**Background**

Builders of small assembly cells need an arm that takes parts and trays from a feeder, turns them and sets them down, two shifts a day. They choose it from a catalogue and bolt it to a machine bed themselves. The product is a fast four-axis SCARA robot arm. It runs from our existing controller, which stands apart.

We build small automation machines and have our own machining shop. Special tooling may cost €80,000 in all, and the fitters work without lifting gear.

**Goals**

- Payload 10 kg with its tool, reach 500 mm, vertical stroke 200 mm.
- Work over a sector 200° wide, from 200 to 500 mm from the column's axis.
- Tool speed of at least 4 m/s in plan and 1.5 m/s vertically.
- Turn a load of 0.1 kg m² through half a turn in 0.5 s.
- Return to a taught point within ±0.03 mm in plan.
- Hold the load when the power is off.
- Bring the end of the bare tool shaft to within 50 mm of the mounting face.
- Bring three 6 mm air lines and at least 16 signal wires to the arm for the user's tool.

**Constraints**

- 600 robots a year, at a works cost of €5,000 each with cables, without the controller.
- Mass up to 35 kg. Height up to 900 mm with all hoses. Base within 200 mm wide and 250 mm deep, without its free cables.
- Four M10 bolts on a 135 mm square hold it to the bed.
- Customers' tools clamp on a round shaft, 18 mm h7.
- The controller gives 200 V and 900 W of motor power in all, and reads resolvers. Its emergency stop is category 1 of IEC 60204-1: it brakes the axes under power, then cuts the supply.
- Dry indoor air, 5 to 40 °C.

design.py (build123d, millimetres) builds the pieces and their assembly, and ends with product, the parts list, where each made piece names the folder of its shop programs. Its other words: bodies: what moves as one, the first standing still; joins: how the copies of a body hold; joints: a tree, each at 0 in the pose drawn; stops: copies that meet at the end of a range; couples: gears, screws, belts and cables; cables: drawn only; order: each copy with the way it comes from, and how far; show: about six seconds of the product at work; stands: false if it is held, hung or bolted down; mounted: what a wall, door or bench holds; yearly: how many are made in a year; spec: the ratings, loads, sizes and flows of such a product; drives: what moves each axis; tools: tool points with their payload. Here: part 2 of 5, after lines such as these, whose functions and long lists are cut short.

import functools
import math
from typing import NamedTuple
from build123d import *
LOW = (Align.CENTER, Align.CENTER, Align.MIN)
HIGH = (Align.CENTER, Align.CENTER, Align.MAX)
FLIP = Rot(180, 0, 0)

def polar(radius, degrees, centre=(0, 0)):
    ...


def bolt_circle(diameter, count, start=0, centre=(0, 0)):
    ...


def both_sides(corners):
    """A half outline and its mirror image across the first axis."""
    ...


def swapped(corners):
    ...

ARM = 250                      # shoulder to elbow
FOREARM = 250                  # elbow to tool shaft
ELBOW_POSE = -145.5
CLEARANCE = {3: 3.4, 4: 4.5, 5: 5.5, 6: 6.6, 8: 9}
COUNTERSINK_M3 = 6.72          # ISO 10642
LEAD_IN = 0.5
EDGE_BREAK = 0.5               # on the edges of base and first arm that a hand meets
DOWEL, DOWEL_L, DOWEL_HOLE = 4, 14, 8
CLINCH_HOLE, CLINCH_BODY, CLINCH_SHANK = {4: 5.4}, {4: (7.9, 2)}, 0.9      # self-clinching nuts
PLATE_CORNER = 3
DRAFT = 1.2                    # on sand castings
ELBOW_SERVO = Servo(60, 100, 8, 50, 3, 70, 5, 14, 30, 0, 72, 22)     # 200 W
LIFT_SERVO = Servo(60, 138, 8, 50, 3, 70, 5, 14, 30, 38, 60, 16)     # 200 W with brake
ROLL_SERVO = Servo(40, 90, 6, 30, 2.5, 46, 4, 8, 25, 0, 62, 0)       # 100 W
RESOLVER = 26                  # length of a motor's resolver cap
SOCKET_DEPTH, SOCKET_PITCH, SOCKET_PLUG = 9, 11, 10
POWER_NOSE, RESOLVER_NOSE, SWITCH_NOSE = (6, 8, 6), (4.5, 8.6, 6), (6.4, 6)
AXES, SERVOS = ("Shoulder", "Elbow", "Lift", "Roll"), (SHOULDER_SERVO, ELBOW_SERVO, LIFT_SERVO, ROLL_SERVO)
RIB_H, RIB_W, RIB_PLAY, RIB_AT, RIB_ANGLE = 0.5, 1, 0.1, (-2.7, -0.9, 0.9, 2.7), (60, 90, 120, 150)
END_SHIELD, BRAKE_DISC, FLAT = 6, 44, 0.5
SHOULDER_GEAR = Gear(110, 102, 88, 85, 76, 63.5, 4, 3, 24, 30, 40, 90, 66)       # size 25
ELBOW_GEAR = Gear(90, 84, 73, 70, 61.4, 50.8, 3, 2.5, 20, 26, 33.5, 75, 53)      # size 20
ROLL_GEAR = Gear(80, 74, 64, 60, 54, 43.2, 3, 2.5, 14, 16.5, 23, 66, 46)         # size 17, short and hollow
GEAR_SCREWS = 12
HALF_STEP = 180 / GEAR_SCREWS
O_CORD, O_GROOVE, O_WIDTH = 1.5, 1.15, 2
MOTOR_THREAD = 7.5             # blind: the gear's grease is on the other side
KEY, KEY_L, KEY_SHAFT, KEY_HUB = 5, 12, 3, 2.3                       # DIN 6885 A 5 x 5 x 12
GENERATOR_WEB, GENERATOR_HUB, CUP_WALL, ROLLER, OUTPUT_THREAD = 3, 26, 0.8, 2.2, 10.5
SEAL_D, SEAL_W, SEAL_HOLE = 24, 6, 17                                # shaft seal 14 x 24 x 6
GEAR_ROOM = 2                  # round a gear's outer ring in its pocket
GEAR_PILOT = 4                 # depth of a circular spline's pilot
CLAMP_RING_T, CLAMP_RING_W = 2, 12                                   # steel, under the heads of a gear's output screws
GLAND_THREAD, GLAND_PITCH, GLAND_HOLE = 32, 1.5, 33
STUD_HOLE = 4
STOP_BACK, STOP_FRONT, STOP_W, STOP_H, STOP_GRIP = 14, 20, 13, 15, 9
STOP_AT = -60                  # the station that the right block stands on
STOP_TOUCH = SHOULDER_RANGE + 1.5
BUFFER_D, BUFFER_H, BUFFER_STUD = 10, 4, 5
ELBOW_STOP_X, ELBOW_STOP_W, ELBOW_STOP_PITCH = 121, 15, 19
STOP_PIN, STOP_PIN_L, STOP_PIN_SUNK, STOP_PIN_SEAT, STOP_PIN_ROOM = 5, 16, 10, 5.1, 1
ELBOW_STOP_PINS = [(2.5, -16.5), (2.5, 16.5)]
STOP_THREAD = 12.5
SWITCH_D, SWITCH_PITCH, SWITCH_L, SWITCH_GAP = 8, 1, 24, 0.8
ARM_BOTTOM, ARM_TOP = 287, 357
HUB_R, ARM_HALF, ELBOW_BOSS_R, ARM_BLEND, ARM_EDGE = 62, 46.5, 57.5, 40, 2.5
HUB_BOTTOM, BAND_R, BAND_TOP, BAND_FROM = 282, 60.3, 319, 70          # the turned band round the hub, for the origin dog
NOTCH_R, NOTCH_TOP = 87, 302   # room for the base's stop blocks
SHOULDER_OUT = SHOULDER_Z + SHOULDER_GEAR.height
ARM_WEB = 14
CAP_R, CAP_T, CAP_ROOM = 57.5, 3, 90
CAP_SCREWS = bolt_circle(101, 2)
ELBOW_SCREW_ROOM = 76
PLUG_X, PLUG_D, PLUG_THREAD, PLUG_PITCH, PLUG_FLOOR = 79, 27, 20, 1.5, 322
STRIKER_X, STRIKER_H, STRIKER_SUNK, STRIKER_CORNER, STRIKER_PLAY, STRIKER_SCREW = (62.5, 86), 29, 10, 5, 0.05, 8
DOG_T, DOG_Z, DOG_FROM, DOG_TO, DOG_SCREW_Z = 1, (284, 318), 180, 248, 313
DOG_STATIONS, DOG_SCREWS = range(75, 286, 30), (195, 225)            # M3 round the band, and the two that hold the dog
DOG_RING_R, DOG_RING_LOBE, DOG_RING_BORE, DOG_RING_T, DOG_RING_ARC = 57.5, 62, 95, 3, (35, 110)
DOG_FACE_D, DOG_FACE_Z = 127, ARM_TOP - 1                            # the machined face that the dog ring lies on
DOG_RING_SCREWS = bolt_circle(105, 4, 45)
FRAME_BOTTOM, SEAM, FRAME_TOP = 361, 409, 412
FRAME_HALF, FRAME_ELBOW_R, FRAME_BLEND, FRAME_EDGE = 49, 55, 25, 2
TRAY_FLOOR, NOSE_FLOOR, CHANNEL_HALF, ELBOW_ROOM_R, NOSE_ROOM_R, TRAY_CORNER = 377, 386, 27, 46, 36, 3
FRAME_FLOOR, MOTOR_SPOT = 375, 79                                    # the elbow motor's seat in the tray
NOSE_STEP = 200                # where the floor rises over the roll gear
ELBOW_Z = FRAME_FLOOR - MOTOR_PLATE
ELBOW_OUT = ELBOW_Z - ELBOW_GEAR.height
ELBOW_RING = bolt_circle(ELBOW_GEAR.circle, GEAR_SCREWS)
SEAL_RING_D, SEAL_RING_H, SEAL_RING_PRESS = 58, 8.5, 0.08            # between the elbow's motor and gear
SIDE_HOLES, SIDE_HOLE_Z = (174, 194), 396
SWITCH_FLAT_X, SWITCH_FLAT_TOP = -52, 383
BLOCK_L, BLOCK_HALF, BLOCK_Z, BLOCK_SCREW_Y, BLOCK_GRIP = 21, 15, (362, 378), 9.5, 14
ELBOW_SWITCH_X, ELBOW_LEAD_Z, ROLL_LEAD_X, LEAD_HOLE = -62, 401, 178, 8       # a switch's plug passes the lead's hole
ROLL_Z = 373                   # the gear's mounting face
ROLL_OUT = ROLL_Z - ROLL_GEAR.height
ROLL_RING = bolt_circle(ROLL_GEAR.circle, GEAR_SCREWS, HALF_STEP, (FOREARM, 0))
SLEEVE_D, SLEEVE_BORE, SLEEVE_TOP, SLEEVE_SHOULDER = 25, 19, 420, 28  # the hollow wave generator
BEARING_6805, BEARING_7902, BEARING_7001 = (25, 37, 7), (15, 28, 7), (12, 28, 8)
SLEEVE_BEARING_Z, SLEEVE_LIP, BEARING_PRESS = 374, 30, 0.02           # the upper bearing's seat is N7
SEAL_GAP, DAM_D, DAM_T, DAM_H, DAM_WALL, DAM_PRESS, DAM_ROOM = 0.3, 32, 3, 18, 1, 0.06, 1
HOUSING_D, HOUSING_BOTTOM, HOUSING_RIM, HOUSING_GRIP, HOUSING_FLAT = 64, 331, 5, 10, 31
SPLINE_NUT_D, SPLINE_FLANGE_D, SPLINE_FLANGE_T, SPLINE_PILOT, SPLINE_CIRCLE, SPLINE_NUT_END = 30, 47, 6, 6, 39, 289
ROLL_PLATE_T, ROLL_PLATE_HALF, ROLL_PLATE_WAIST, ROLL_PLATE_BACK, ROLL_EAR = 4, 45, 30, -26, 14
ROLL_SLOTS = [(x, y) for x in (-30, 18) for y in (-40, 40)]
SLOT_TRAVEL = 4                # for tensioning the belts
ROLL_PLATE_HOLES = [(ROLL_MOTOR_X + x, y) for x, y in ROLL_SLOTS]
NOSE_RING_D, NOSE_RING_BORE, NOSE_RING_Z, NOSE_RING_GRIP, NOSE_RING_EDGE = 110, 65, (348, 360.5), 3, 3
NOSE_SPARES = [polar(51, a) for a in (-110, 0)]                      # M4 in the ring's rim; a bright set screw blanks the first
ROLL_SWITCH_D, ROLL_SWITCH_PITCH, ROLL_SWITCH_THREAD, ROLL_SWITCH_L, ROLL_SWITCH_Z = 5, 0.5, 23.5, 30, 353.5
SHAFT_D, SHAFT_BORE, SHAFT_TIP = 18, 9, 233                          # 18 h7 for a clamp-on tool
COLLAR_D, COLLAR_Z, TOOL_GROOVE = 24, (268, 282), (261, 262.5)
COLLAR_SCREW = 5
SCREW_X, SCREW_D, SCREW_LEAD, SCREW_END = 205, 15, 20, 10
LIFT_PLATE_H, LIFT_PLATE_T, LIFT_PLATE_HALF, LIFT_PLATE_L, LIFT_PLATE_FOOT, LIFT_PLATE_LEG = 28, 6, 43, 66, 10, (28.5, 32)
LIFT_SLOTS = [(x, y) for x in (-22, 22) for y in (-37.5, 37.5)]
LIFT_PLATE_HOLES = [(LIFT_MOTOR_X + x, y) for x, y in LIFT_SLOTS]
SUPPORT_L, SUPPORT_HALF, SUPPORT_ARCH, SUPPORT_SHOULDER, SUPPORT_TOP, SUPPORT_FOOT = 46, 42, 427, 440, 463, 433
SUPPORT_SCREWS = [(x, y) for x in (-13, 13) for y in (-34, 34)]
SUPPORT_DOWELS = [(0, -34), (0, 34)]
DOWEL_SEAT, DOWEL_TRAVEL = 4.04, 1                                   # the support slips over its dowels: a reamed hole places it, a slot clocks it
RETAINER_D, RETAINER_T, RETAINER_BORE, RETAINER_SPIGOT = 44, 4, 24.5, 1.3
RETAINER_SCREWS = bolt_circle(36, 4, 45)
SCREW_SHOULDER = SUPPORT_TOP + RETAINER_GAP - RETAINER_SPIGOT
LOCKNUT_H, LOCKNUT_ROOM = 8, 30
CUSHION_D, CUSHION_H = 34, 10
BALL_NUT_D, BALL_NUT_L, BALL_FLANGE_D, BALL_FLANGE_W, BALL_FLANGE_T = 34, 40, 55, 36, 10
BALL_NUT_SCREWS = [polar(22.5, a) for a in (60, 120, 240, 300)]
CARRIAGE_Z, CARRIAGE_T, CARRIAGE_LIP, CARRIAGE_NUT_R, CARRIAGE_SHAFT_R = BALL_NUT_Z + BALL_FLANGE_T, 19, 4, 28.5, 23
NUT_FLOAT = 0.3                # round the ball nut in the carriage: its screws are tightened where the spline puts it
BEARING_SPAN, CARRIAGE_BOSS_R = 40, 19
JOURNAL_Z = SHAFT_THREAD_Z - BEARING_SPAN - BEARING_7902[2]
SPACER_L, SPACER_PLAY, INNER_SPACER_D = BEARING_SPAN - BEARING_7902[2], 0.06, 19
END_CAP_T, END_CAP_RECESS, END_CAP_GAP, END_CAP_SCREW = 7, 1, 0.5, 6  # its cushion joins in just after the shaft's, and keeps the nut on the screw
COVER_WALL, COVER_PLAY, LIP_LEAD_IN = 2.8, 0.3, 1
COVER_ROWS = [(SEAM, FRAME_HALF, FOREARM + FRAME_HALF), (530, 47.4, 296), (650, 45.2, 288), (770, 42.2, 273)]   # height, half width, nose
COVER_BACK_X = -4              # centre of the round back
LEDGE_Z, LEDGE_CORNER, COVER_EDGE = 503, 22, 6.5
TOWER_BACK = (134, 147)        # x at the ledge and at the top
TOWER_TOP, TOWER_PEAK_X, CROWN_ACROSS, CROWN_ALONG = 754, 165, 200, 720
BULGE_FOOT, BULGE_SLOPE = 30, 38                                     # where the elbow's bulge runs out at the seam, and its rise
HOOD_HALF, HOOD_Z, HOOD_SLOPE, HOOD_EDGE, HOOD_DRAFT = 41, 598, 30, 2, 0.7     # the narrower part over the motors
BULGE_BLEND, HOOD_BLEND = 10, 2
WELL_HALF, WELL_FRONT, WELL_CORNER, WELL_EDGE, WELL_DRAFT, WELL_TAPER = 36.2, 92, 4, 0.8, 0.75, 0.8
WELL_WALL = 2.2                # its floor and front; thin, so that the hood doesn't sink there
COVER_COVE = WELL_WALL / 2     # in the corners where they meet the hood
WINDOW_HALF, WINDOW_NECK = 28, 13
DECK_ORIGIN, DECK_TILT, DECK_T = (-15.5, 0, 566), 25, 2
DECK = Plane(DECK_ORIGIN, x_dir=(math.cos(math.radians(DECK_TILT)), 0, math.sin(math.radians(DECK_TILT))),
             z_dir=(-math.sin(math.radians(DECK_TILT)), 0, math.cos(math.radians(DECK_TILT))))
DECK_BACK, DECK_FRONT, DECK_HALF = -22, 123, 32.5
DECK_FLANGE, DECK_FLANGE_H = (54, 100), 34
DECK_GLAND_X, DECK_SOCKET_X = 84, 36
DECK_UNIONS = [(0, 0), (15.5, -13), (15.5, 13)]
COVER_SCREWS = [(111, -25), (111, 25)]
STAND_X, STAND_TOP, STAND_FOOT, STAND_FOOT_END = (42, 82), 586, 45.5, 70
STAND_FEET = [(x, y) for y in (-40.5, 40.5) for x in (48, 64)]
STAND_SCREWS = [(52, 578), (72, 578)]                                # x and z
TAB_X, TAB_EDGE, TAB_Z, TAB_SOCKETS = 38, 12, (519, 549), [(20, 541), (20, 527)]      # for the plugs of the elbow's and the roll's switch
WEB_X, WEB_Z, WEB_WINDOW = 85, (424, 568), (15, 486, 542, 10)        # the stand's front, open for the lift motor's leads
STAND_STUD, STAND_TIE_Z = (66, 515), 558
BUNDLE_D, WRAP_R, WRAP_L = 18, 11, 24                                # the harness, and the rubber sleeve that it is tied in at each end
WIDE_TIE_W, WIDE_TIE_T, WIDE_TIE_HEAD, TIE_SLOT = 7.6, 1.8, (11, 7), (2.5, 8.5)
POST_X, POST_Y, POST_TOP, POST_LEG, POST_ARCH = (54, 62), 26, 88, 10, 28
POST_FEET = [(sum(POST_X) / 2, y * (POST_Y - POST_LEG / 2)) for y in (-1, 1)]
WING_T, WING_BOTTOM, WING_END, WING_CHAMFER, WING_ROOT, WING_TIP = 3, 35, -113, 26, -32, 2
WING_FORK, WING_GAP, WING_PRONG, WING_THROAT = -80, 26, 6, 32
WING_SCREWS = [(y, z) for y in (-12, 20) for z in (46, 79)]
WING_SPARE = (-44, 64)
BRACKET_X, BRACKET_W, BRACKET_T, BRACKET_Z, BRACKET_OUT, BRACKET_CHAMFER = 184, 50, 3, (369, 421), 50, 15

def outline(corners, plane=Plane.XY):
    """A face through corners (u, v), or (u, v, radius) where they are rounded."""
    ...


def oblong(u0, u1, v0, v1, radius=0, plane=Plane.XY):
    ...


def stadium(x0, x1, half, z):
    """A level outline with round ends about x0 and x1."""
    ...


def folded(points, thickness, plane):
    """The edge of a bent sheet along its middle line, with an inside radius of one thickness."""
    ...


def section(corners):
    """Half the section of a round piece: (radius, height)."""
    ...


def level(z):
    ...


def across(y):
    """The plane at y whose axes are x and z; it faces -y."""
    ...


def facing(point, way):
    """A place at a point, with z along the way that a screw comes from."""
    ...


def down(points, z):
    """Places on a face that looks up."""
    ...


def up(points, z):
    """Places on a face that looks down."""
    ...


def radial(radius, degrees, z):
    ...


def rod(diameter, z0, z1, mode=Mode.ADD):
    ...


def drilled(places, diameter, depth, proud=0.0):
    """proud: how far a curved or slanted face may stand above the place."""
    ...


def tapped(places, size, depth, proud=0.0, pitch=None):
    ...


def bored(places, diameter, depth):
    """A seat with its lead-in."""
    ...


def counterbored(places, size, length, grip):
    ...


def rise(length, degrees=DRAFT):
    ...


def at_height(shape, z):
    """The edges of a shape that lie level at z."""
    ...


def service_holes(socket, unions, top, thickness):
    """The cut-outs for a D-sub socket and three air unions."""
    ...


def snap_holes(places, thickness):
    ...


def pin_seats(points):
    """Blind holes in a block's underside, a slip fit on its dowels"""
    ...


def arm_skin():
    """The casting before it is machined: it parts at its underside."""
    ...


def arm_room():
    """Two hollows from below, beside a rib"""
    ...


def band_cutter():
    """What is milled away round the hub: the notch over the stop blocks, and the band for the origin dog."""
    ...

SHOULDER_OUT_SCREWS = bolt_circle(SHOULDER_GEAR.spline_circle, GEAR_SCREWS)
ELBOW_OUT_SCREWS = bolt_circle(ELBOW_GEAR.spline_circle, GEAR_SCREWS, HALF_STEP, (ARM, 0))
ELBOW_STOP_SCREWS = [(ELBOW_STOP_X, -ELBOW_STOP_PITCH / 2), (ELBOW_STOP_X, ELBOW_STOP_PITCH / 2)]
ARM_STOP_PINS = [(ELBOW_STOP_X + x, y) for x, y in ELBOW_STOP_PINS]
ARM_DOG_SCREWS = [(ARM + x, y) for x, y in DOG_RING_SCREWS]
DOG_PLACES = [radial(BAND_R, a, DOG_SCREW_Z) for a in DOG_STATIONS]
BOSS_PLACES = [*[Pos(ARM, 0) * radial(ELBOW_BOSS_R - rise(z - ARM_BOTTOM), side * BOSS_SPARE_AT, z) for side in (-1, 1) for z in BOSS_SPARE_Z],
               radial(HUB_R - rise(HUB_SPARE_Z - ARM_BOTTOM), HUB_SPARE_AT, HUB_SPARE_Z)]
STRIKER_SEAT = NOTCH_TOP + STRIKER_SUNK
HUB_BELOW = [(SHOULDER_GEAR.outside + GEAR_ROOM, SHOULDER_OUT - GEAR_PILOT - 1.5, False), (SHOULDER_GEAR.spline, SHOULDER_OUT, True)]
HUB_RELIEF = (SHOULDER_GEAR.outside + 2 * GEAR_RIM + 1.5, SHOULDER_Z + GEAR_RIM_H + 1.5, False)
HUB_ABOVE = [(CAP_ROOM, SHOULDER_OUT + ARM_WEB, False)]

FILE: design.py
ELBOW_ABOVE = [(ELBOW_GEAR.outside + 2 * GEAR_ROOM, ELBOW_OUT + GEAR_PILOT, False), (ELBOW_GEAR.spline, ELBOW_OUT, True)]
ELBOW_BELOW = [(ELBOW_SCREW_ROOM, ELBOW_OUT - ARM_WEB, False)]


def pockets(x, face, steps):
    """Round pockets, one inside the other."""
    for diameter, floor, seat in steps:
        places = (up if floor > face else down)([(x, 0)], face)
        (bored if seat else drilled)(places, diameter, abs(floor - face))
        face = floor


def striker_plan(z, play=0.0):
    """Each flank lies flat on a buffer when the shoulder reaches it."""
    slant = math.radians(STOP_AT + STOP_TOUCH)
    half = lambda x: (x * math.cos(slant) - STOP_FRONT - BUFFER_H + play) / math.sin(slant)
    return outline(both_sides([(x, half(x), STRIKER_CORNER + play) for x in (STRIKER_X[0] - play, STRIKER_X[1] + play)]), level(z))


def open_edges(arm):
    """The edges of the arm's underside, and those that the notch and the band leave on its skin."""
    radius = lambda edge: math.hypot((edge @ 0.5).X, (edge @ 0.5).Y)
    steps = [e for z in (NOTCH_TOP, BAND_TOP) for e in at_height(arm, z) if BAND_R + 1 < radius(e) < NOTCH_R - 1 and e.length > 6]
    corners = [e for e in arm.edges().filter_by(GeomType.ELLIPSE) if abs(radius(e) - NOTCH_R) < 0.01]
    return [e for e in at_height(arm, ARM_BOTTOM) if radius(e) > HUB_R] + steps + corners + list(at_height(arm, HUB_BOTTOM))


def make_first_arm():
    with BuildPart() as arm:
        add(arm_skin())
        add(arm_room(), mode=Mode.SUBTRACT)
        add(band_cutter(), mode=Mode.SUBTRACT)
        rod(2 * BAND_R, HUB_BOTTOM, ARM_BOTTOM)
        pockets(ARM, ARM_BOTTOM, ELBOW_BELOW)
        chamfer(open_edges(arm), EDGE_BREAK)
        pockets(0, HUB_BOTTOM, HUB_BELOW)
        pockets(0, HUB_BOTTOM, [HUB_RELIEF])
        pockets(0, ARM_TOP, HUB_ABOVE)
        pockets(ARM, ARM_TOP, ELBOW_ABOVE)
        drilled(up(SHOULDER_OUT_SCREWS, SHOULDER_OUT), CLEARANCE[SHOULDER_GEAR.screw], ARM_WEB)
        drilled(down(ELBOW_OUT_SCREWS, ELBOW_OUT), CLEARANCE[ELBOW_GEAR.screw], ARM_WEB)
        drilled([Pos(ARM, 0, ARM_TOP)], DOG_FACE_D, ARM_TOP - DOG_FACE_Z)
        tapped(down(CAP_SCREWS, ARM_TOP) + down(ARM_DOG_SCREWS, DOG_FACE_Z), 3, 8)
        tapped(BOSS_PLACES, 3, 5, 0.2)
        tapped(down(ELBOW_STOP_SCREWS, ARM_TOP), 5, STOP_THREAD)
        drilled(down(ARM_STOP_PINS, ARM_TOP), STOP_PIN, STOP_PIN_SUNK + STOP_PIN_ROOM)
        drilled([Pos(PLUG_X, 0, ARM_TOP)], PLUG_THREAD, 12)          # M20 x 1.5; the way to the striker's screw
        drilled([Pos(PLUG_X, 0, ARM_TOP)], PLUG_THREAD - PLUG_PITCH, ARM_TOP - PLUG_FLOOR)
        drilled([Pos(PLUG_X, 0, PLUG_FLOOR)], CLEARANCE[STRIKER_SCREW], PLUG_FLOOR - STRIKER_SEAT)
        extrude(striker_plan(NOTCH_TOP, STRIKER_PLAY), amount=STRIKER_SUNK, mode=Mode.SUBTRACT)
        drilled(DOG_PLACES, 3, BAND_R - SHOULDER_GEAR.outside / 2)          # M3, through the hub's wall
    return arm.part


def countersunk(places, thickness):
    with Locations(*places):
        CounterSinkHole(CLEARANCE[3] / 2, COUNTERSINK_M3 / 2, thickness, 90)


def make_shoulder_cap():
    with BuildPart() as cap:
        rod(2 * CAP_R, 0, CAP_T)
        countersunk(down(CAP_SCREWS, CAP_T), CAP_T)
    return cap.part


def make_shoulder_dog():
    with BuildPart() as dog:
        revolve(oblong(BAND_R, BAND_R + DOG_T, *DOG_Z, plane=Plane.XZ.rotated((0, 0, DOG_FROM))), Axis.Z, DOG_TO - DOG_FROM)
        drilled([radial(BAND_R + DOG_T, a, DOG_SCREW_Z) for a in DOG_SCREWS], CLEARANCE[3], 2 * DOG_T)
    return dog.part


def make_elbow_dog():
    with BuildPart() as dog:
        with BuildSketch():
            with BuildLine():
                start, end = DOG_RING_ARC
                CenterArc((0, 0), DOG_RING_LOBE, start, end - start)
                Line(polar(DOG_RING_LOBE, end), polar(DOG_RING_R, end + 2))
                CenterArc((0, 0), DOG_RING_R, end + 2, 356 - end + start)
                Line(polar(DOG_RING_R, start - 2), polar(DOG_RING_LOBE, start))
            make_face()
            Circle(DOG_RING_BORE / 2, mode=Mode.SUBTRACT)
        extrude(amount=DOG_RING_T)
        countersunk(down(DOG_RING_SCREWS, DOG_RING_T), DOG_RING_T)
    return dog.part


def make_striker():
    """Let into a pocket under the first arm, whose walls take the blow, it meets the buffers of the shoulder's stops"""
    with BuildPart() as striker:
        extrude(striker_plan(0), amount=STRIKER_H)
        chamfer(at_height(striker, STRIKER_H), LEAD_IN)
        tapped(down([(PLUG_X, 0)], STRIKER_H), STRIKER_SCREW, 17.5)
    return striker.part


def clamp_ring(gear):
    """Spreads the load of a gear's output screws over the cast arm"""
    with BuildPart() as ring:
        rod(gear.spline_circle + CLAMP_RING_W, 0, CLAMP_RING_T)
        rod(gear.spline_circle - CLAMP_RING_W, 0, CLAMP_RING_T, Mode.SUBTRACT)
        drilled(down(output_holes(gear), CLAMP_RING_T), CLEARANCE[gear.screw], CLAMP_RING_T)
    return ring.part


def make_shoulder_clamp_ring():
    return clamp_ring(SHOULDER_GEAR)


def make_elbow_clamp_ring():
    return clamp_ring(ELBOW_GEAR)


# Each slanted end lies along the folded forearm's side, a buffer's height away from it.
STOP_FOLD = math.radians(180 + ELBOW_POSE)
ELBOW_STOP_END = ((ARM - ELBOW_STOP_X) * math.sin(STOP_FOLD) - FRAME_HALF - BUFFER_H + 0.6) / math.cos(STOP_FOLD)
ELBOW_BUFFERS = [facing((0, side * ELBOW_STOP_END, STOP_H / 2 + 1.5), (math.sin(STOP_FOLD), side * math.cos(STOP_FOLD), 0)) for side in (-1, 1)]


def elbow_stop_plan():
    slant = ELBOW_STOP_W / 2 * math.tan(STOP_FOLD)
    return outline(both_sides([(-ELBOW_STOP_W / 2, ELBOW_STOP_END + slant, 1), (ELBOW_STOP_W / 2, ELBOW_STOP_END - slant, 1)]))


def make_elbow_stop():
    with BuildPart() as stop:
        extrude(elbow_stop_plan(), amount=STOP_H)
        chamfer(at_height(stop, STOP_H), LEAD_IN)
        counterbored(down([(0, y) for _, y in ELBOW_STOP_SCREWS], STOP_H), 5, STOP_H, STOP_GRIP)
        pin_seats(ELBOW_STOP_PINS)
        tapped(ELBOW_BUFFERS, 3, BUFFER_STUD + 0.5)
    return stop.part


# ================================================================ Forearm frame and cover
def frame_plan(z, less=0.0, blend=FRAME_BLEND):
    with BuildSketch(level(z)) as plan:
        Circle(FRAME_ELBOW_R - less)
        add(stadium(0, FOREARM, FRAME_HALF - less, 0))
        fillet([v for v in plan.vertices() if abs(abs(v.Y) - FRAME_HALF + less) < 1e-3 and v.X < FOREARM / 2], blend)
    return plan.sketch


def tray_plan(z):
    with BuildSketch(level(z)) as plan:
        Circle(ELBOW_ROOM_R)
        with Locations((FOREARM, 0)):
            Circle(NOSE_ROOM_R)
        with Locations((FOREARM / 2, 0)):
            Rectangle(FOREARM, 2 * CHANNEL_HALF)
        fillet([v for v in plan.vertices() if abs(abs(v.Y) - CHANNEL_HALF) < 1e-3], 6)
    return plan.sketch


LIP_IN = COVER_WALL + COVER_PLAY                                     # the lip that the cover stands round


def lip_plan():
    return frame_plan(SEAM, LIP_IN, 6)


@functools.cache
def frame_skin():
    with BuildPart() as skin:
        extrude(frame_plan(SEAM), amount=SEAM - FRAME_BOTTOM, dir=(0, 0, -1), taper=DRAFT)
        fillet(at_height(skin, FRAME_BOTTOM), FRAME_EDGE)
    return skin.part


@functools.cache
def frame_tray():
    """The hollow for the elbow's motor and the belts, as cast"""
    with BuildPart() as tray:
        extrude(tray_plan(FRAME_TOP + 2), amount=FRAME_TOP + 2 - TRAY_FLOOR, dir=(0, 0, -1), taper=1.5)
        fillet(at_height(tray, TRAY_FLOOR), TRAY_CORNER)
        step = [(NOSE_STEP - 6, TRAY_FLOOR - 1), (NOSE_STEP, NOSE_FLOOR, 4), (FOREARM + FRAME_HALF, NOSE_FLOOR), (FOREARM + FRAME_HALF, TRAY_FLOOR - 1)]
        extrude(outline(step, Plane.XZ), amount=FRAME_HALF, both=True, mode=Mode.SUBTRACT)
    return tray.part


ELBOW_MOTOR_SCREWS = bolt_circle(ELBOW_SERVO.circle, 4, 45)
SIDE_Y = FRAME_HALF - rise(SEAM - SIDE_HOLE_Z)
SIDE_PLACES = [facing((x, side * SIDE_Y, SIDE_HOLE_Z), (0, side * math.cos(math.radians(DRAFT)), -math.sin(math.radians(DRAFT))))
               for side in (-1, 1) for x in SIDE_HOLES]
BLOCK_SCREWS = [(y, sum(BLOCK_Z) / 2) for y in (-BLOCK_SCREW_Y, BLOCK_SCREW_Y)]
BLOCK_PLACES = [facing((SWITCH_FLAT_X, y, z), (-1, 0, 0)) for y, z in BLOCK_SCREWS]
ELBOW_LEAD_PLACE = facing((-FRAME_ELBOW_R, 0, ELBOW_LEAD_Z), (-1, 0, 0))
FRAME_SUPPORT_SCREWS = [(SCREW_X + x, y) for x, y in SUPPORT_SCREWS]
FRAME_DOWELS = [(SCREW_X + x, y) for x, y in SUPPORT_DOWELS]
ELBOW_SEATS = [(ELBOW_GEAR.outside, ELBOW_Z, True), (SEAL_RING_D, ELBOW_Z + SEAL_RING_H, True), (ELBOW_SERVO.pilot, FRAME_FLOOR, True)]
MOTOR_SEAT = [(MOTOR_SPOT, FRAME_FLOOR, False), (ELBOW_SERVO.pilot, FRAME_FLOOR - ELBOW_SERVO.pilot_h - 0.5, True)]
ROLL_SEATS = [(ROLL_GEAR.outside, ROLL_Z, True), (BEARING_6805[1] - BEARING_PRESS, SLEEVE_BEARING_Z + BEARING_6805[2], True),
              (SLEEVE_LIP, SLEEVE_BEARING_Z + BEARING_6805[2] + 1, False), (SLEEVE_D + 2 * SEAL_GAP, NOSE_FLOOR, False)]


def make_forearm_frame():
    with BuildPart() as frame:
        add(frame_skin())
        extrude(lip_plan(), amount=FRAME_TOP - SEAM)
        chamfer(at_height(frame, FRAME_TOP), LIP_LEAD_IN)
        add(frame_tray(), mode=Mode.SUBTRACT)
        pockets(0, FRAME_BOTTOM, ELBOW_SEATS)
        pockets(0, TRAY_FLOOR, MOTOR_SEAT)
        pockets(FOREARM, FRAME_BOTTOM, ROLL_SEATS)
        extrude(oblong(-FRAME_ELBOW_R - 1, SWITCH_FLAT_X, -FRAME_HALF, FRAME_HALF, plane=level(FRAME_BOTTOM)),
                amount=SWITCH_FLAT_TOP - FRAME_BOTTOM, mode=Mode.SUBTRACT)
        tapped(up(ELBOW_RING, ELBOW_Z), ELBOW_GEAR.screw, 11)
        tapped(up(ROLL_RING, ROLL_Z), ROLL_GEAR.screw, 9)
        tapped(down(ELBOW_MOTOR_SCREWS, FRAME_FLOOR), ELBOW_SERVO.screw, MOTOR_THREAD)
        tapped(down(ROLL_PLATE_HOLES + STAND_FEET, FRAME_TOP), 4, 10)
        tapped(down(LIFT_PLATE_HOLES + FRAME_SUPPORT_SCREWS, FRAME_TOP), 5, 11)
        drilled(down(FRAME_DOWELS, FRAME_TOP), DOWEL, DOWEL_HOLE)
        drilled(down([(ROLL_LEAD_X, 0)], TRAY_FLOOR), LEAD_HOLE, TRAY_FLOOR - FRAME_BOTTOM)
        tapped(SIDE_PLACES, 4, 8.5, 0.2)
        tapped(BLOCK_PLACES, 3, 7)
        drilled([ELBOW_LEAD_PLACE], LEAD_HOLE, 12)
    return frame.part


def seal_ring_section():
    c, rim, seat, bore = LEAD_IN, (SEAL_RING_D + SEAL_RING_PRESS) / 2, SEAL_D / 2, SEAL_HOLE / 2
    return [(seat + c, 0), (seat, c), (seat, SEAL_W), (bore, SEAL_W), (bore, SEAL_RING_H), (rim - c, SEAL_RING_H), (rim, SEAL_RING_H - c), (rim, 0)]


def make_seal_ring():
    """Carries a shaft seal at shoulder and elbow, so that the seats of gear and motor can be bored from one side"""
    with BuildPart() as ring:
        revolve(section(seal_ring_section()), Axis.Z)
    return ring.part


def tower(wall):
    """The cover's full-width part: the skirt up to the ledge, and the tower over the lift. With a wall, the room inside it."""
    rows = [(SEAM - 30, FRAME_HALF + 0.35, FOREARM + FRAME_HALF + 0.35), *COVER_ROWS]
    lean = (TOWER_BACK[1] - TOWER_BACK[0]) / (TOWER_TOP - LEDGE_Z)
    with BuildPart() as body:
        loft([stadium(COVER_BACK_X, nose - half, half - wall, z) for z, half, nose in rows])
        side = [(-FOREARM, LEDGE_Z - wall), (TOWER_BACK[0] + wall, LEDGE_Z - wall, LEDGE_CORNER + wall),
                (TOWER_BACK[1] + wall + 50 * lean, TOWER_TOP + 50), (-FOREARM, TOWER_TOP + 50)]
        extrude(outline(side, Plane.XZ), amount=2 * FRAME_HALF, both=True, mode=Mode.SUBTRACT)
        axis = Axis((TOWER_PEAK_X, 0, TOWER_TOP - CROWN_ALONG), (0, 1, 0))
        with BuildSketch(Plane.YZ.offset(TOWER_PEAK_X), mode=Mode.PRIVATE) as crown:
            with Locations((0, TOWER_TOP)):
                Rectangle(3 * FRAME_HALF, 80)
            with Locations((0, TOWER_TOP - CROWN_ACROSS)):
                Circle(CROWN_ACROSS - wall, mode=Mode.SUBTRACT)
        revolve(crown.sketch.rotate(axis, -4), axis, 16, mode=Mode.SUBTRACT)
        rim = [f for f in body.faces() if f.bounding_box().min.Z > LEDGE_Z - wall - 1]
        inner = [e for f in rim for e in f.edges() if e.bounding_box().size.Y > FRAME_HALF and e.bounding_box().size.X < 0.1 and e.center().Z < LEDGE_Z + 2 * LEDGE_CORNER]
        fillet({e for f in rim for e in f.edges()} - set(inner), COVER_EDGE - wall)
    return body.part

def hood(wall):
    """The narrower part over the motors, with its sloping back."""
    start = LEDGE_Z - 20
    with BuildPart() as body:
        extrude(stadium(COVER_BACK_X - 1, TOWER_BACK[1] + 30, HOOD_HALF - wall + rise(20, HOOD_DRAFT), start), amount=TOWER_TOP - start, taper=HOOD_DRAFT)
        back, knee, z = -FRAME_ELBOW_R, TOWER_BACK[1] - 7 + wall, HOOD_Z - wall / math.cos(math.radians(HOOD_SLOPE))
        knee_z = z + rise(knee, HOOD_SLOPE)
        side = [(back, z + rise(back, HOOD_SLOPE)), (knee, knee_z, 12 + wall), (knee + 14, knee_z + 40), (knee + 14, TOWER_TOP + 1), (back, TOWER_TOP + 1)]
        extrude(outline(side, Plane.XZ), amount=FRAME_HALF, both=True, mode=Mode.SUBTRACT)
        split(bisect_by=Plane.YZ.offset(knee + 13), keep=Keep.BOTTOM)
        top = [f for f in body.faces() if f.bounding_box().min.Z > LEDGE_Z]
        fillet([e for f in top for e in f.edges() if e.bounding_box().size.X > 1], HOOD_EDGE)
    return body.part


def bulge(wall):
    """The round of the elbow, which runs out up the cover's back."""
    start = SEAM - 45
    with BuildPart() as body:
        with Locations((0, 0, start)):
            Cone(FRAME_ELBOW_R - wall + rise(45, HOOD_DRAFT), FRAME_ELBOW_R - wall - rise(85, HOOD_DRAFT), 130, align=LOW)
        normal = Vector(math.sin(math.radians(BULGE_SLOPE)), 0, math.cos(math.radians(BULGE_SLOPE)))
        split(bisect_by=Plane(Vector(BULGE_FOOT, 0, SEAM + 8) - normal * wall, z_dir=normal), keep=Keep.BOTTOM)
        fillet(body.edges().filter_by(GeomType.ELLIPSE), 12 - wall)
    return body.part


def well(wall):
    """The well in the sloping back, down to the deck. With a wall, the plastic round it."""
    start, back, front = DECK_ORIGIN[2] - 20, (COVER_BACK_X - 1, 0), WELL_FRONT + wall
    x, y = polar(WELL_HALF + wall, 90 - WELL_TAPER, back)
    half = y - rise(front - x, WELL_TAPER)
    with BuildPart() as body:
        with BuildSketch(level(start)) as plan:
            with BuildLine():
                Polyline((x, -y), (front, -half), (front, half), (x, y))
                CenterArc(back, WELL_HALF + wall, 90 - WELL_TAPER, 180 + 2 * WELL_TAPER)
            make_face()
            fillet(plan.vertices().group_by(Axis.X)[-1], WELL_CORNER + wall)
        extrude(amount=TOWER_TOP - start, taper=-WELL_DRAFT)
        split(bisect_by=DECK if wall else DECK.offset(WELL_WALL), keep=Keep.TOP)
        if not wall:
            fillet(body.faces().filter_by(DECK).edges(), COVER_COVE)
    return body.part


def well_window(z, more=0.0):
    """The opening in the well's floor; two corners are left for the screws."""
    corners = both_sides([(COVER_BACK_X - 1 - WINDOW_HALF, WINDOW_HALF + more, WINDOW_HALF - 1), (WELL_FRONT - 20, WINDOW_HALF + more, 4),
                          (WELL_FRONT - 12, WINDOW_NECK + 4, 4), (WELL_FRONT - 1.5, WINDOW_NECK, 2)])
    return outline(corners, level(z))


COVER_HOLES = [DECK.from_local_coords((x, y, WELL_WALL / 2)) for x, y in COVER_SCREWS]


@functools.cache
def cover_outside():
    with BuildPart() as outside:
        add(tower(0))
        for body, blend in ((bulge, BULGE_BLEND), (hood, HOOD_BLEND)):
            add(body(0))
            fillet([e for e in outside.edges(Select.NEW) if e.bounding_box().max.Z > SEAM - 20], blend)
        split(bisect_by=level(SEAM), keep=Keep.TOP)
        add(well(0), mode=Mode.SUBTRACT)
        fillet(outside.edges(Select.NEW), WELL_EDGE)
    return outside.part


@functools.cache
def cover_inside():
    with BuildPart() as back:
        add(hood(COVER_WALL))
        add(well(WELL_WALL), mode=Mode.SUBTRACT)
        fillet(back.edges(Select.NEW), COVER_COVE)
    with BuildPart() as inside:
        add([tower(COVER_WALL), back.part, bulge(COVER_WALL)])
        split(bisect_by=level(SEAM - 1), keep=Keep.TOP)
    return inside.part


@functools.cache
def cover_openings():
    """The window and the screw holes in the well's floor, as the mould's steel forms them."""
    start = DECK_ORIGIN[2] - 20
    with BuildPart() as openings:
        extrude(well_window(start), amount=TOWER_TOP - start)
        with Locations(*[(hole.X, hole.Y) for hole in COVER_HOLES]):
            rod(CLEARANCE[5], start, TOWER_TOP)
        split(bisect_by=DECK, keep=Keep.TOP)
    return openings.part


def make_forearm_cover():
    with BuildPart() as cover:
        add(cover_outside())
        add(cover_inside(), mode=Mode.SUBTRACT)
        add(cover_openings(), mode=Mode.SUBTRACT)
    return cover.part


def make_switch_block():
    """Holds the elbow's origin switch over the dog ring."""
    with BuildPart() as block:
        extrude(switch_block_plan(), amount=BLOCK_Z[1] - BLOCK_Z[0])
        drilled([Pos(ELBOW_SWITCH_X, 0, BLOCK_Z[1])], SWITCH_D, BLOCK_Z[1] - BLOCK_Z[0])     # M8 x 1
        counterbored([place * Pos(0, 0, BLOCK_L) for place in BLOCK_PLACES], 3, BLOCK_L, BLOCK_GRIP)
    return block.part


def switch_block_plan():
    return oblong(SWITCH_FLAT_X - BLOCK_L, SWITCH_FLAT_X, -BLOCK_HALF, BLOCK_HALF, plane=level(BLOCK_Z[0]))


# ================================================================ Roll axis
NOSE_SEAT = ROLL_Z - ROLL_GEAR.ring
NOSE_SCREWS = bolt_circle(ROLL_GEAR.circle, GEAR_SCREWS, HALF_STEP)
ROLL_SWITCH_PLACE = radial(NOSE_RING_D / 2, 180, ROLL_SWITCH_Z)
HOUSING_SCREWS = bolt_circle(ROLL_GEAR.spline_circle, GEAR_SCREWS, HALF_STEP)
SPLINE_SCREWS = bolt_circle(SPLINE_CIRCLE, 4)
HOUSING_BEARING_Z = ROLL_OUT - BEARING_6805[2]
SLEEVE_BOTTOM = HOUSING_BEARING_Z - 1
DAM_Z, DAM_BORE = SLEEVE_BOTTOM - DAM_ROOM - DAM_T, SHAFT_D + 2 * SEAL_GAP
HOUSING_TOP = ROLL_OUT + HOUSING_RIM
COLLAR_SCREWS = [radial(COLLAR_D / 2, a, sum(COLLAR_Z) / 2) for a in (0, 180)]


def nose_ring_section():
    bottom, top = NOSE_RING_Z
    bore, seat, rim = NOSE_RING_BORE / 2, ROLL_GEAR.outside / 2, NOSE_RING_D / 2
    return [(bore, bottom), (rim, bottom, NOSE_RING_EDGE), (rim, top - LEAD_IN), (rim - LEAD_IN, top), (seat + LEAD_IN, top),
            (seat, top - LEAD_IN), (seat, NOSE_SEAT), (bore, NOSE_SEAT)]


def make_nose_ring():
    """Clamps the roll gear's outer ring to the frame and guards its output."""
    with BuildPart() as ring:
        revolve(section(nose_ring_section()), Axis.Z)
        counterbored(up(NOSE_SCREWS, NOSE_RING_Z[0]), 3, NOSE_SEAT - NOSE_RING_Z[0], NOSE_RING_GRIP)
        tapped(down(NOSE_SPARES, NOSE_RING_Z[1]), 4, 6.5)
        drilled([ROLL_SWITCH_PLACE], ROLL_SWITCH_D, ROLL_SWITCH_THREAD)                      # M5 x 0.5
        drilled([ROLL_SWITCH_PLACE], CLEARANCE[ROLL_SWITCH_D], ROLL_SWITCH_THREAD / 2)
    return ring.part


def housing_section():
    c, rim, pilot, seat, nut = LEAD_IN, HOUSING_D / 2, ROLL_GEAR.spline / 2, BEARING_6805[1] / 2, SPLINE_NUT_D / 2
    dam = DAM_D / 2
    return [(nut, HOUSING_BOTTOM + c), (nut + c, HOUSING_BOTTOM), (rim - c, HOUSING_BOTTOM), (rim, HOUSING_BOTTOM + c), (rim, HOUSING_TOP),
            (pilot + c, HOUSING_TOP), (pilot, HOUSING_TOP - c), (pilot, ROLL_OUT), (seat + c, ROLL_OUT), (seat, ROLL_OUT - c),
            (seat, HOUSING_BEARING_Z), (dam + c, HOUSING_BEARING_Z), (dam, HOUSING_BEARING_Z - c), (dam, DAM_Z), (nut, DAM_Z)]


def make_spline_housing():
    """The roll gear's output flange: it carries the grease dam and the spline nut, and a flat on its rim is the origin dog"""
    with BuildPart() as housing:
        revolve(section(housing_section()), Axis.Z)
        extrude(oblong(HOUSING_FLAT, HOUSING_D, -HOUSING_D, HOUSING_D, plane=level(ROLL_OUT)), amount=HOUSING_RIM, mode=Mode.SUBTRACT)
        counterbored(up(HOUSING_SCREWS, HOUSING_BOTTOM), 3, ROLL_OUT - HOUSING_BOTTOM, HOUSING_GRIP)
        tapped(up(SPLINE_SCREWS, HOUSING_BOTTOM), 4, 7.5)
    return housing.part


def dam_section():
    c, bore, pipe, rim = 0.3, DAM_BORE / 2, DAM_BORE / 2 + DAM_WALL, (DAM_D + DAM_PRESS) / 2
    return [(bore, c), (bore + c, 0), (rim - c, 0), (rim, c), (rim, DAM_T), (pipe, DAM_T), (pipe, DAM_H), (bore, DAM_H)]


def make_grease_dam():
    """Pressed into the spline housing"""
    with BuildPart() as dam:
        revolve(section(dam_section()), Axis.Z)
    return dam.part


def collar_section():
    c, bore, rim = 0.3, SHAFT_D / 2 + 0.02, COLLAR_D / 2
    bottom, top = COLLAR_Z
    return [(bore, bottom + c), (bore + c, bottom), (rim - c, bottom), (rim, bottom + c), (rim, top - c), (rim - c, top), (bore + c, top), (bore, top - c)]


def make_stop_collar():
    with BuildPart() as collar:
        revolve(section(collar_section()), Axis.Z)
        drilled(COLLAR_SCREWS, COLLAR_SCREW, (COLLAR_D - SHAFT_D) / 2 + 1)
    return collar.part


def motor_holes(motor, top, thickness, slots, size):
    """The seat of a motor in its plate, and the slots along its belt."""
    bored([Pos(0, 0, top)], motor.pilot, thickness)
    drilled(down(bolt_circle(motor.circle, 4, 45), top), motor.screw, thickness)
    with BuildSketch(mode=Mode.PRIVATE) as sketch:
        with Locations(*slots):
            SlotCenterToCenter(SLOT_TRAVEL, CLEARANCE[size])
    extrude(sketch.sketch, amount=top, mode=Mode.SUBTRACT)


def roll_plate_plan():
    (rear, _), (front, _), ear, r = ROLL_SLOTS[0], ROLL_SLOTS[-1], ROLL_EAR / 2, PLATE_CORNER
    half, waist = ROLL_PLATE_HALF, ROLL_PLATE_WAIST
    return outline(both_sides([(ROLL_PLATE_BACK, waist - 8, r), (rear - ear, waist + 5, r), (rear - ear, half, r), (rear + ear, half, r), (rear + ear, waist, r),
                               (front - ear, waist, r), (front - ear, half, r), (front + ear, half, r)]))


def make_roll_motor_plate():
    """Its ears stand before and behind the feet of the deck's stand"""
    with BuildPart() as plate:
        extrude(roll_plate_plan(), amount=ROLL_PLATE_T)
        motor_holes(ROLL_SERVO, ROLL_PLATE_T, ROLL_PLATE_T, ROLL_SLOTS, 4)
    return plate.part


# ================================================================ Lift axis
def lift_plate_plan():
    return oblong(-LIFT_PLATE_L / 2, LIFT_PLATE_L / 2, -LIFT_PLATE_HALF, LIFT_PLATE_HALF, PLATE_CORNER)


def make_lift_motor_plate():
    """One piece with its legs and feet, astride the belts"""
    inner, outer = LIFT_PLATE_LEG
    with BuildPart() as plate:
        extrude(lift_plate_plan(), amount=LIFT_PLATE_H)
        extrude(oblong(-LIFT_PLATE_L, LIFT_PLATE_L, -inner, inner), amount=LIFT_PLATE_H - LIFT_PLATE_T, mode=Mode.SUBTRACT)
        for side in (-1, 1):
            extrude(oblong(-LIFT_PLATE_L, LIFT_PLATE_L, side * outer, side * 2 * outer, plane=level(LIFT_PLATE_FOOT)), amount=LIFT_PLATE_H, mode=Mode.SUBTRACT)
        motor_holes(LIFT_SERVO, LIFT_PLATE_H, LIFT_PLATE_T, LIFT_SLOTS, 5)
    return plate.part


SUPPORT_BEARING_Z = SCREW_SHOULDER - 2 * BEARING_7001[2]
CARRIAGE_TOP = CARRIAGE_Z + CARRIAGE_T
CARRIAGE_BOTTOM = JOURNAL_Z - CARRIAGE_LIP
CARRIAGE_REACH = FOREARM - SCREW_X


def support_plan():
    return oblong(-SUPPORT_L / 2, SUPPORT_L / 2, -SUPPORT_HALF, SUPPORT_HALF, PLATE_CORNER, level(FRAME_TOP))


def make_screw_support():
    """Bridges the belts and holds the ball screw's two bearings"""
    with BuildPart() as support:
        extrude(support_plan(), amount=SUPPORT_TOP - FRAME_TOP)
        extrude(oblong(-SUPPORT_L, SUPPORT_L, -CHANNEL_HALF, CHANNEL_HALF, plane=level(FRAME_TOP)), amount=SUPPORT_ARCH - FRAME_TOP, mode=Mode.SUBTRACT)
        for side in (-1, 1):
            extrude(oblong(-SUPPORT_L, SUPPORT_L, side * CHANNEL_HALF, side * 2 * SUPPORT_HALF, plane=level(SUPPORT_FOOT)),
                    amount=SUPPORT_TOP - SUPPORT_FOOT, mode=Mode.SUBTRACT)
        bored([Pos(0, 0, SUPPORT_TOP)], BEARING_7001[1], SUPPORT_TOP - SUPPORT_BEARING_Z)
        rod(RETAINER_BORE, SUPPORT_ARCH, SUPPORT_TOP, Mode.SUBTRACT)
        rod(LOCKNUT_ROOM, SUPPORT_ARCH, SUPPORT_SHOULDER, Mode.SUBTRACT)
        tapped(down(RETAINER_SCREWS, SUPPORT_TOP), 3, 7)
        drilled(down(SUPPORT_SCREWS, SUPPORT_FOOT), CLEARANCE[5], SUPPORT_FOOT - FRAME_TOP)
        drilled(up(SUPPORT_DOWELS[:1], FRAME_TOP), DOWEL_SEAT, DOWEL_HOLE)
        with BuildSketch(level(FRAME_TOP)):
            with Locations(SUPPORT_DOWELS[1]):
                SlotCenterToCenter(DOWEL_TRAVEL, DOWEL_SEAT, rotation=90)
        extrude(amount=DOWEL_HOLE, mode=Mode.SUBTRACT)
    return support.part


def retainer_section():
    bore, spigot, rim = RETAINER_BORE / 2, BEARING_7001[1] / 2 - 0.05, RETAINER_D / 2
    return [(bore, -RETAINER_SPIGOT), (spigot - 0.3, -RETAINER_SPIGOT), (spigot, 0.3 - RETAINER_SPIGOT),
            (spigot, 0), (rim, 0), (rim, RETAINER_T), (bore, RETAINER_T)]


def make_bearing_retainer():
    """Clamps a pair of outer rings, in the screw support and in the carriage"""
    with BuildPart() as retainer:
        revolve(section(retainer_section()), Axis.Z)
        countersunk(down(RETAINER_SCREWS, RETAINER_T), RETAINER_T)
    return retainer.part


def carriage_plan():
    lean = math.degrees(math.acos((CARRIAGE_NUT_R - CARRIAGE_SHAFT_R) / CARRIAGE_REACH))
    with BuildSketch(level(CARRIAGE_Z)) as plan:
        with BuildLine():
            nut = CenterArc((0, 0), CARRIAGE_NUT_R, lean, 360 - 2 * lean)
            shaft = CenterArc((CARRIAGE_REACH, 0), CARRIAGE_SHAFT_R, -lean, 2 * lean)
            Line(nut @ 1, shaft @ 0)
            Line(shaft @ 1, nut @ 0)
        make_face()
    return plan.sketch


CARRIAGE_RETAINER_SCREWS = [(CARRIAGE_REACH + x, y) for x, y in RETAINER_SCREWS]


def make_lift_carriage():
    """Joins the ball nut to the two bearings at the tool shaft's top, which stand apart in its long boss"""
    with BuildPart() as carriage:
        extrude(carriage_plan(), amount=CARRIAGE_T)
        with Locations((CARRIAGE_REACH, 0)):
            rod(2 * CARRIAGE_BOSS_R, CARRIAGE_BOTTOM, CARRIAGE_Z)
        bored(up([(0, 0)], CARRIAGE_Z), BALL_NUT_D + 2 * NUT_FLOAT, CARRIAGE_T)
        drilled(down(BALL_NUT_SCREWS, CARRIAGE_TOP), CLEARANCE[5], CARRIAGE_T)
        bored([Pos(CARRIAGE_REACH, 0, CARRIAGE_TOP)], BEARING_7902[1], CARRIAGE_TOP - JOURNAL_Z)
        drilled([Pos(CARRIAGE_REACH, 0, CARRIAGE_TOP)], RETAINER_BORE, CARRIAGE_TOP - CARRIAGE_BOTTOM)
        tapped(down(CARRIAGE_RETAINER_SCREWS, CARRIAGE_TOP), 3, 7)
    return carriage.part


INNER_SPACER, OUTER_SPACER = (BEARING_7902[0] + SPACER_PLAY, INNER_SPACER_D), (RETAINER_BORE, BEARING_7902[1] - SPACER_PLAY)


def spacer_section(bore, outside):
    c, r0, r1 = 0.3, bore / 2, outside / 2
    return [(r0, c), (r0 + c, 0), (r1 - c, 0), (r1, c), (r1, SPACER_L - c), (r1 - c, SPACER_L), (r0 + c, SPACER_L), (r0, SPACER_L - c)]


def make_inner_spacer():
    """Between the inner rings of the carriage's bearings"""
    with BuildPart() as spacer:
        revolve(section(spacer_section(*INNER_SPACER)), Axis.Z)
    return spacer.part


def make_outer_spacer():
    """Between their outer rings"""
    with BuildPart() as spacer:
        revolve(section(spacer_section(*OUTER_SPACER)), Axis.Z)
    return spacer.part


def end_cap_section():
    c, bore, seat, rim = 0.3, CLEARANCE[END_CAP_SCREW] / 2, SCREW_D / 2 + 0.03, CUSHION_D / 2
    return [(bore, END_CAP_RECESS), (seat, END_CAP_RECESS), (seat, c), (seat + c, 0), (rim - c, 0), (rim, c), (rim, END_CAP_T - c), (rim - c, END_CAP_T), (bore, END_CAP_T)]


def make_screw_end_cap():
    """Centred on the ball screw's top, it backs the cushion that stops the nut"""
    with BuildPart() as cap:
        revolve(section(end_cap_section()), Axis.Z)
    return cap.part


# ================================================================ Deck and brackets
FLANGE_SCREWS = [DECK.to_local_coords(Vector(x, 0, z)) for x, z in STAND_SCREWS]
FLANGE_PLACES = [facing((hole.X, side * DECK_HALF, hole.Z), (0, side, 0)) for side in (-1, 1) for hole in FLANGE_SCREWS]
STAND_PLACES = down(STAND_FEET, FRAME_TOP + DECK_T)
STAND_SIDE_PLACES = [facing((x, side * (DECK_HALF + DECK_T), z), (0, side, 0)) for side in (-1, 1) for x, z in STAND_SCREWS]
TAB_PLACES = [Plane((TAB_X, y, z), x_dir=(0, 0, 1), z_dir=(-1, 0, 0)).location for y, z in TAB_SOCKETS]
STAND_STUD_PLACE = facing((STAND_STUD[0], -DECK_HALF - DECK_T, STAND_STUD[1]), (0, -1, 0))


def make_service_deck():
    """Carries the conduit, the user's socket and the air unions under the cover's well."""
    inner, middle = DECK_HALF - 2 * DECK_T, DECK_HALF - DECK_T / 2
    with BuildPart() as deck:
        with BuildSketch(level(-DECK_T)):
            add(outline(both_sides([(DECK_BACK + DECK_HALF, DECK_HALF), (DECK_FRONT, DECK_HALF, PLATE_CORNER)])))
            with Locations((DECK_BACK + DECK_HALF, 0)):
                Circle(DECK_HALF)
            for side in (-1, 1):
                add(oblong(DECK_FLANGE[0] - DECK_T, DECK_FLANGE[1] + DECK_T, side * inner, side * 2 * DECK_HALF), mode=Mode.SUBTRACT)
        extrude(amount=DECK_T)
        line = [(-middle, -DECK_FLANGE_H), (-middle, -DECK_T / 2), (middle, -DECK_T / 2), (middle, -DECK_FLANGE_H)]
        extrude(folded(line, DECK_T, Plane.YZ.offset(DECK_FLANGE[0])), amount=DECK_FLANGE[1] - DECK_FLANGE[0])
        drilled([Pos(DECK_GLAND_X, 0)], GLAND_HOLE, DECK_T)
        service_holes((DECK_SOCKET_X, 0), DECK_UNIONS, 0, DECK_T)
        drilled(down(POST_FEET, 0), CLEARANCE[4], DECK_T)
        drilled(down(COVER_SCREWS, 0) + FLANGE_PLACES, CLINCH_HOLE[4], DECK_T)
    return deck.part


def web_window(x, more=0.0):
    half, sill, head, corner = WEB_WINDOW
    return oblong(-half - more, half + more, sill - more, head + more, corner + more, Plane.YZ.offset(x))


def make_deck_stand():
    """A channel round the roll motor: its web takes the side loads of conduit and cover, and the harness is tied to it.
    The holes for the deck are drilled from its feet after bending, so the deck needs no setting"""
    x, y, z, (back, front) = WEB_X + DECK_T / 2, DECK_HALF + DECK_T / 2, FRAME_TOP + DECK_T / 2, STAND_X
    with BuildPart() as stand:
        for side in (-1, 1):
            line = [(side * STAND_FOOT, z), (side * y, z), (side * y, STAND_TOP)]
            extrude(folded(line, DECK_T, Plane.YZ.offset(back)), amount=STAND_FOOT_END - back)
            extrude(oblong(back, front, WEB_Z[0], STAND_TOP, plane=across(side * y)), amount=DECK_T / 2, both=True)
        extrude(folded([(front - 1, -y), (x, -y), (x, y), (front - 1, y)], DECK_T, level(WEB_Z[0])), amount=WEB_Z[1] - WEB_Z[0])
        extrude(web_window(WEB_X), amount=DECK_T, mode=Mode.SUBTRACT)
        with BuildSketch(Plane.YZ.offset(WEB_X)):
            with Locations(*[(side * (WRAP_R + WIDE_TIE_T / 2), STAND_TIE_Z) for side in (-1, 1)]):
                Rectangle(*TIE_SLOT)
        extrude(amount=DECK_T, mode=Mode.SUBTRACT)
        tab = TAB_X + DECK_T / 2
        extrude(folded([(back + 1, y), (tab, y), (tab, TAB_EDGE)], DECK_T, level(TAB_Z[0])), amount=TAB_Z[1] - TAB_Z[0])
        snap_holes(TAB_PLACES, DECK_T)
        drilled(STAND_PLACES + STAND_SIDE_PLACES, CLEARANCE[4], DECK_T)
        drilled([STAND_STUD_PLACE], STUD_HOLE, DECK_T)
    return stand.part


WING_PLACES = [facing((POST_X[0], y, z), (-1, 0, 0)) for y, z in WING_SCREWS]


def post_outline(plane):
    inner = POST_Y - POST_LEG
    return outline(swapped(both_sides([(POST_ARCH, inner, 5), (0, inner), (0, POST_Y), (POST_TOP, POST_Y, 1)])), plane)


def make_guard_post():
    """Stands on the deck behind the gland, astride the way to the socket."""
    with BuildPart() as post:
        extrude(post_outline(Plane.YZ.offset(POST_X[0])), amount=POST_X[1] - POST_X[0])
        drilled(WING_PLACES, 4, POST_X[1] - POST_X[0])
        tapped(up(POST_FEET, 0), 4, 10)
    return post.part


def make_guard_wing():
    """Stands out to the right of the post; its fork holds the tool's hose."""
    face, bend = POST_X[0], 2 * WING_T
    with BuildPart() as wing:
        blade = [(POST_Y, WING_BOTTOM + bend), (POST_Y, POST_TOP), (WING_END + WING_CHAMFER, POST_TOP),
                 (WING_END, POST_TOP - WING_CHAMFER), (WING_END, WING_BOTTOM + bend)]
        extrude(outline(blade, Plane.YZ.offset(face - WING_T)), amount=WING_T)
        x, z = face - WING_T / 2, WING_BOTTOM + WING_T / 2
        extrude(folded([(x, WING_BOTTOM + bend + 1), (x, z), (face - bend - 1, z)], WING_T, across(WING_ROOT)), amount=WING_ROOT - WING_END)
        near, far = WING_FORK + WING_GAP / 2, WING_FORK - WING_GAP / 2
        fork = [(face - bend, WING_ROOT), (face - bend - 6, WING_ROOT), (WING_TIP, near + WING_PRONG, 2), (WING_TIP, near, 2), (WING_THROAT, near, 12),
                (WING_THROAT, far, 12), (WING_TIP, far, 2), (WING_TIP, far - WING_PRONG, 2), (face - bend - 6, WING_END), (face - bend, WING_END)]
        extrude(outline(fork, level(WING_BOTTOM)), amount=WING_T)
        drilled([facing((face, y, z), (1, 0, 0)) for y, z in [*WING_SCREWS, WING_SPARE]], CLEARANCE[4], WING_T)
    return wing.part


BRACKET_TOP, BRACKET_BOTTOM = BRACKET_Z[1] - SIDE_HOLE_Z, BRACKET_Z[0] - SIDE_HOLE_Z
BRACKET_HOLES = [x - BRACKET_X for x in SIDE_HOLES]


def make_clip_bracket():
    """About the middle of its two screws, on the frame's right side; the outer leg has a driver's way to each."""
    inner, outer, floor = -BRACKET_T / 2, BRACKET_T / 2 - BRACKET_OUT, BRACKET_BOTTOM + BRACKET_T / 2
    with BuildPart() as bracket:
        extrude(folded([(inner, BRACKET_TOP), (inner, floor), (outer, floor), (outer, BRACKET_TOP)], BRACKET_T, Plane.YZ), amount=BRACKET_W / 2, both=True)
        tips = bracket.edges().filter_by(Axis.Y).group_by(Axis.Z)[-1]
        chamfer(tips.group_by(Axis.Y)[0], BRACKET_CHAMFER)
        drilled([facing((x, y, 0), (0, -1, 0)) for x in BRACKET_HOLES for y in (-BRACKET_T, -BRACKET_OUT)], CLEARANCE[4], BRACKET_T)
        drilled([facing((0, -BRACKET_OUT, 0), (0, -1, 0))], CLINCH_HOLE[4], BRACKET_T)
    return bracket.part


# ================================================================ Bought: motors and gears
def motor_outline(motor, relieved):
    with BuildSketch() as sketch:
        Rectangle(motor.square, motor.square)
        chamfer(sketch.vertices(), motor.square / 12)
        with Locations(*bolt_circle(motor.circle, 4, 45)):
            Circle(motor.screw + 1 if relieved else CLEARANCE[motor.screw] / 2, mode=Mode.SUBTRACT)
    return sketch.sketch


def stator_end(motor):
    return RESOLVER + motor.brake - motor.length


def sockets(motor):
    """The power socket and the resolver socket, on the side at +x; they open away from the flange."""
    return [Pos((motor.square + SOCKET_DEPTH) / 2, y * SOCKET_PITCH / 2, -motor.socket) * FLIP for y in (-1, 1)]


def ribs(nose, axis, mode=Mode.ADD):
    """An axis's coding on a plug's nose, or the grooves for it in a socket."""
    play = RIB_PLAY if mode == Mode.SUBTRACT else 0
    if len(nose) == 3:
        places = [Pos(nose[0] / 2, RIB_AT[axis], 0)]
    else:
        places = [Rot(0, 0, a) * Pos(nose[0] / 2, 0, 0) for a in (0, RIB_ANGLE[axis])]
    with Locations(*places):
        Box(2 * (RIB_H + play), RIB_W + 2 * play, nose[-1], align=HIGH, mode=mode)


def make_stator(motor):
    """z = 0 is the flange's face, and the shaft points along z."""
    with BuildPart() as stator:
        extrude(motor_outline(motor, False), amount=-motor.flange)
        extrude(motor_outline(motor, True), amount=stator_end(motor))
        rod(motor.pilot - 0.02, 0, motor.pilot_h)
        block = oblong(motor.square / 2 - 1, motor.square / 2 + SOCKET_DEPTH, -SOCKET_PITCH - 1, SOCKET_PITCH + 1, plane=level(-motor.socket))
        extrude(block, amount=2 * SOCKET_PLUG)
        for place, nose in zip(sockets(motor), (POWER_NOSE, RESOLVER_NOSE)):
            with Locations(place):
                Box(*nose, align=HIGH, mode=Mode.SUBTRACT)
                ribs(nose, SERVOS.index(motor), Mode.SUBTRACT)
        rod(motor.shaft + 0.06, stator_end(motor), motor.pilot_h, Mode.SUBTRACT)
        rod(motor.square / 2 + 1, stator_end(motor) + END_SHIELD, -motor.flange - END_SHIELD, Mode.SUBTRACT)
    return stator.part


def make_rotor(motor):
    with BuildPart() as rotor:
        rod(motor.shaft, END_SHIELD - motor.length, motor.shaft_l)
        chamfer(at_height(rotor, motor.shaft_l), LEAD_IN)
        rod(motor.square / 2, stator_end(motor) + END_SHIELD + 0.05, -motor.flange - END_SHIELD - 0.05)
        rod(motor.square / 2.5, END_SHIELD + 2 - motor.length, RESOLVER - END_SHIELD - motor.length)
        if motor.brake:
            rod(BRAKE_DISC, stator_end(motor) - 10, stator_end(motor) - 6)
        if motor.key:
            with BuildSketch(Plane.YZ.offset(motor.shaft / 2 - KEY_SHAFT)):
                with Locations((0, motor.key)):
                    SlotOverall(KEY_L, KEY, rotation=90)
            extrude(amount=KEY, mode=Mode.SUBTRACT)
            tapped([Pos(0, 0, motor.shaft_l)], 5, 10)
        else:
            flat(motor.shaft, 5, motor.shaft_l)
    return rotor.part


def flat(diameter, z0, z1):
    """For a set screw, on the side at +x."""
    extrude(oblong(diameter / 2 - FLAT, diameter, -diameter, diameter, plane=level(z0)), amount=z1 - z0, mode=Mode.SUBTRACT)


def make_resolver(motor):
    with BuildPart() as resolver:
        rod(motor.square - 6, -motor.length, RESOLVER - motor.length)
        fillet(at_height(resolver, -motor.length), 3)
        rod(motor.square / 2.5 + 0.6, END_SHIELD - 1 - motor.length, RESOLVER - END_SHIELD + 1 - motor.length, Mode.SUBTRACT)
        rod(motor.shaft + 1, END_SHIELD - motor.length, RESOLVER - motor.length, Mode.SUBTRACT)
    return resolver.part


def make_brake(motor):
    """Springs press its disc; 24 V frees it."""
    top = stator_end(motor)
    with BuildPart() as brake:
        extrude(motor_outline(motor, True).moved(Pos(0, 0, top)), amount=-motor.brake)
        rod(motor.shaft + 1, top - motor.brake, top, Mode.SUBTRACT)
        rod(BRAKE_DISC + 2, top - 10.2, top - 5.8, Mode.SUBTRACT)
    return brake.part


def ring_holes(gear):
    return bolt_circle(gear.circle, GEAR_SCREWS)


def race_groove(gear, play):
    """The crossed rollers' track between the two rings."""
    middle, r = (gear.flange + gear.ring) / 2, gear.race / 2 + play
    return [(r, middle - ROLLER), (r + ROLLER, middle), (r, middle + ROLLER)]


def seal_groove(bore, z0, z1):
    revolve(oblong(bore / 2, bore / 2 + O_WIDTH, z0, z1, plane=Plane.XZ), Axis.Z, mode=Mode.SUBTRACT)
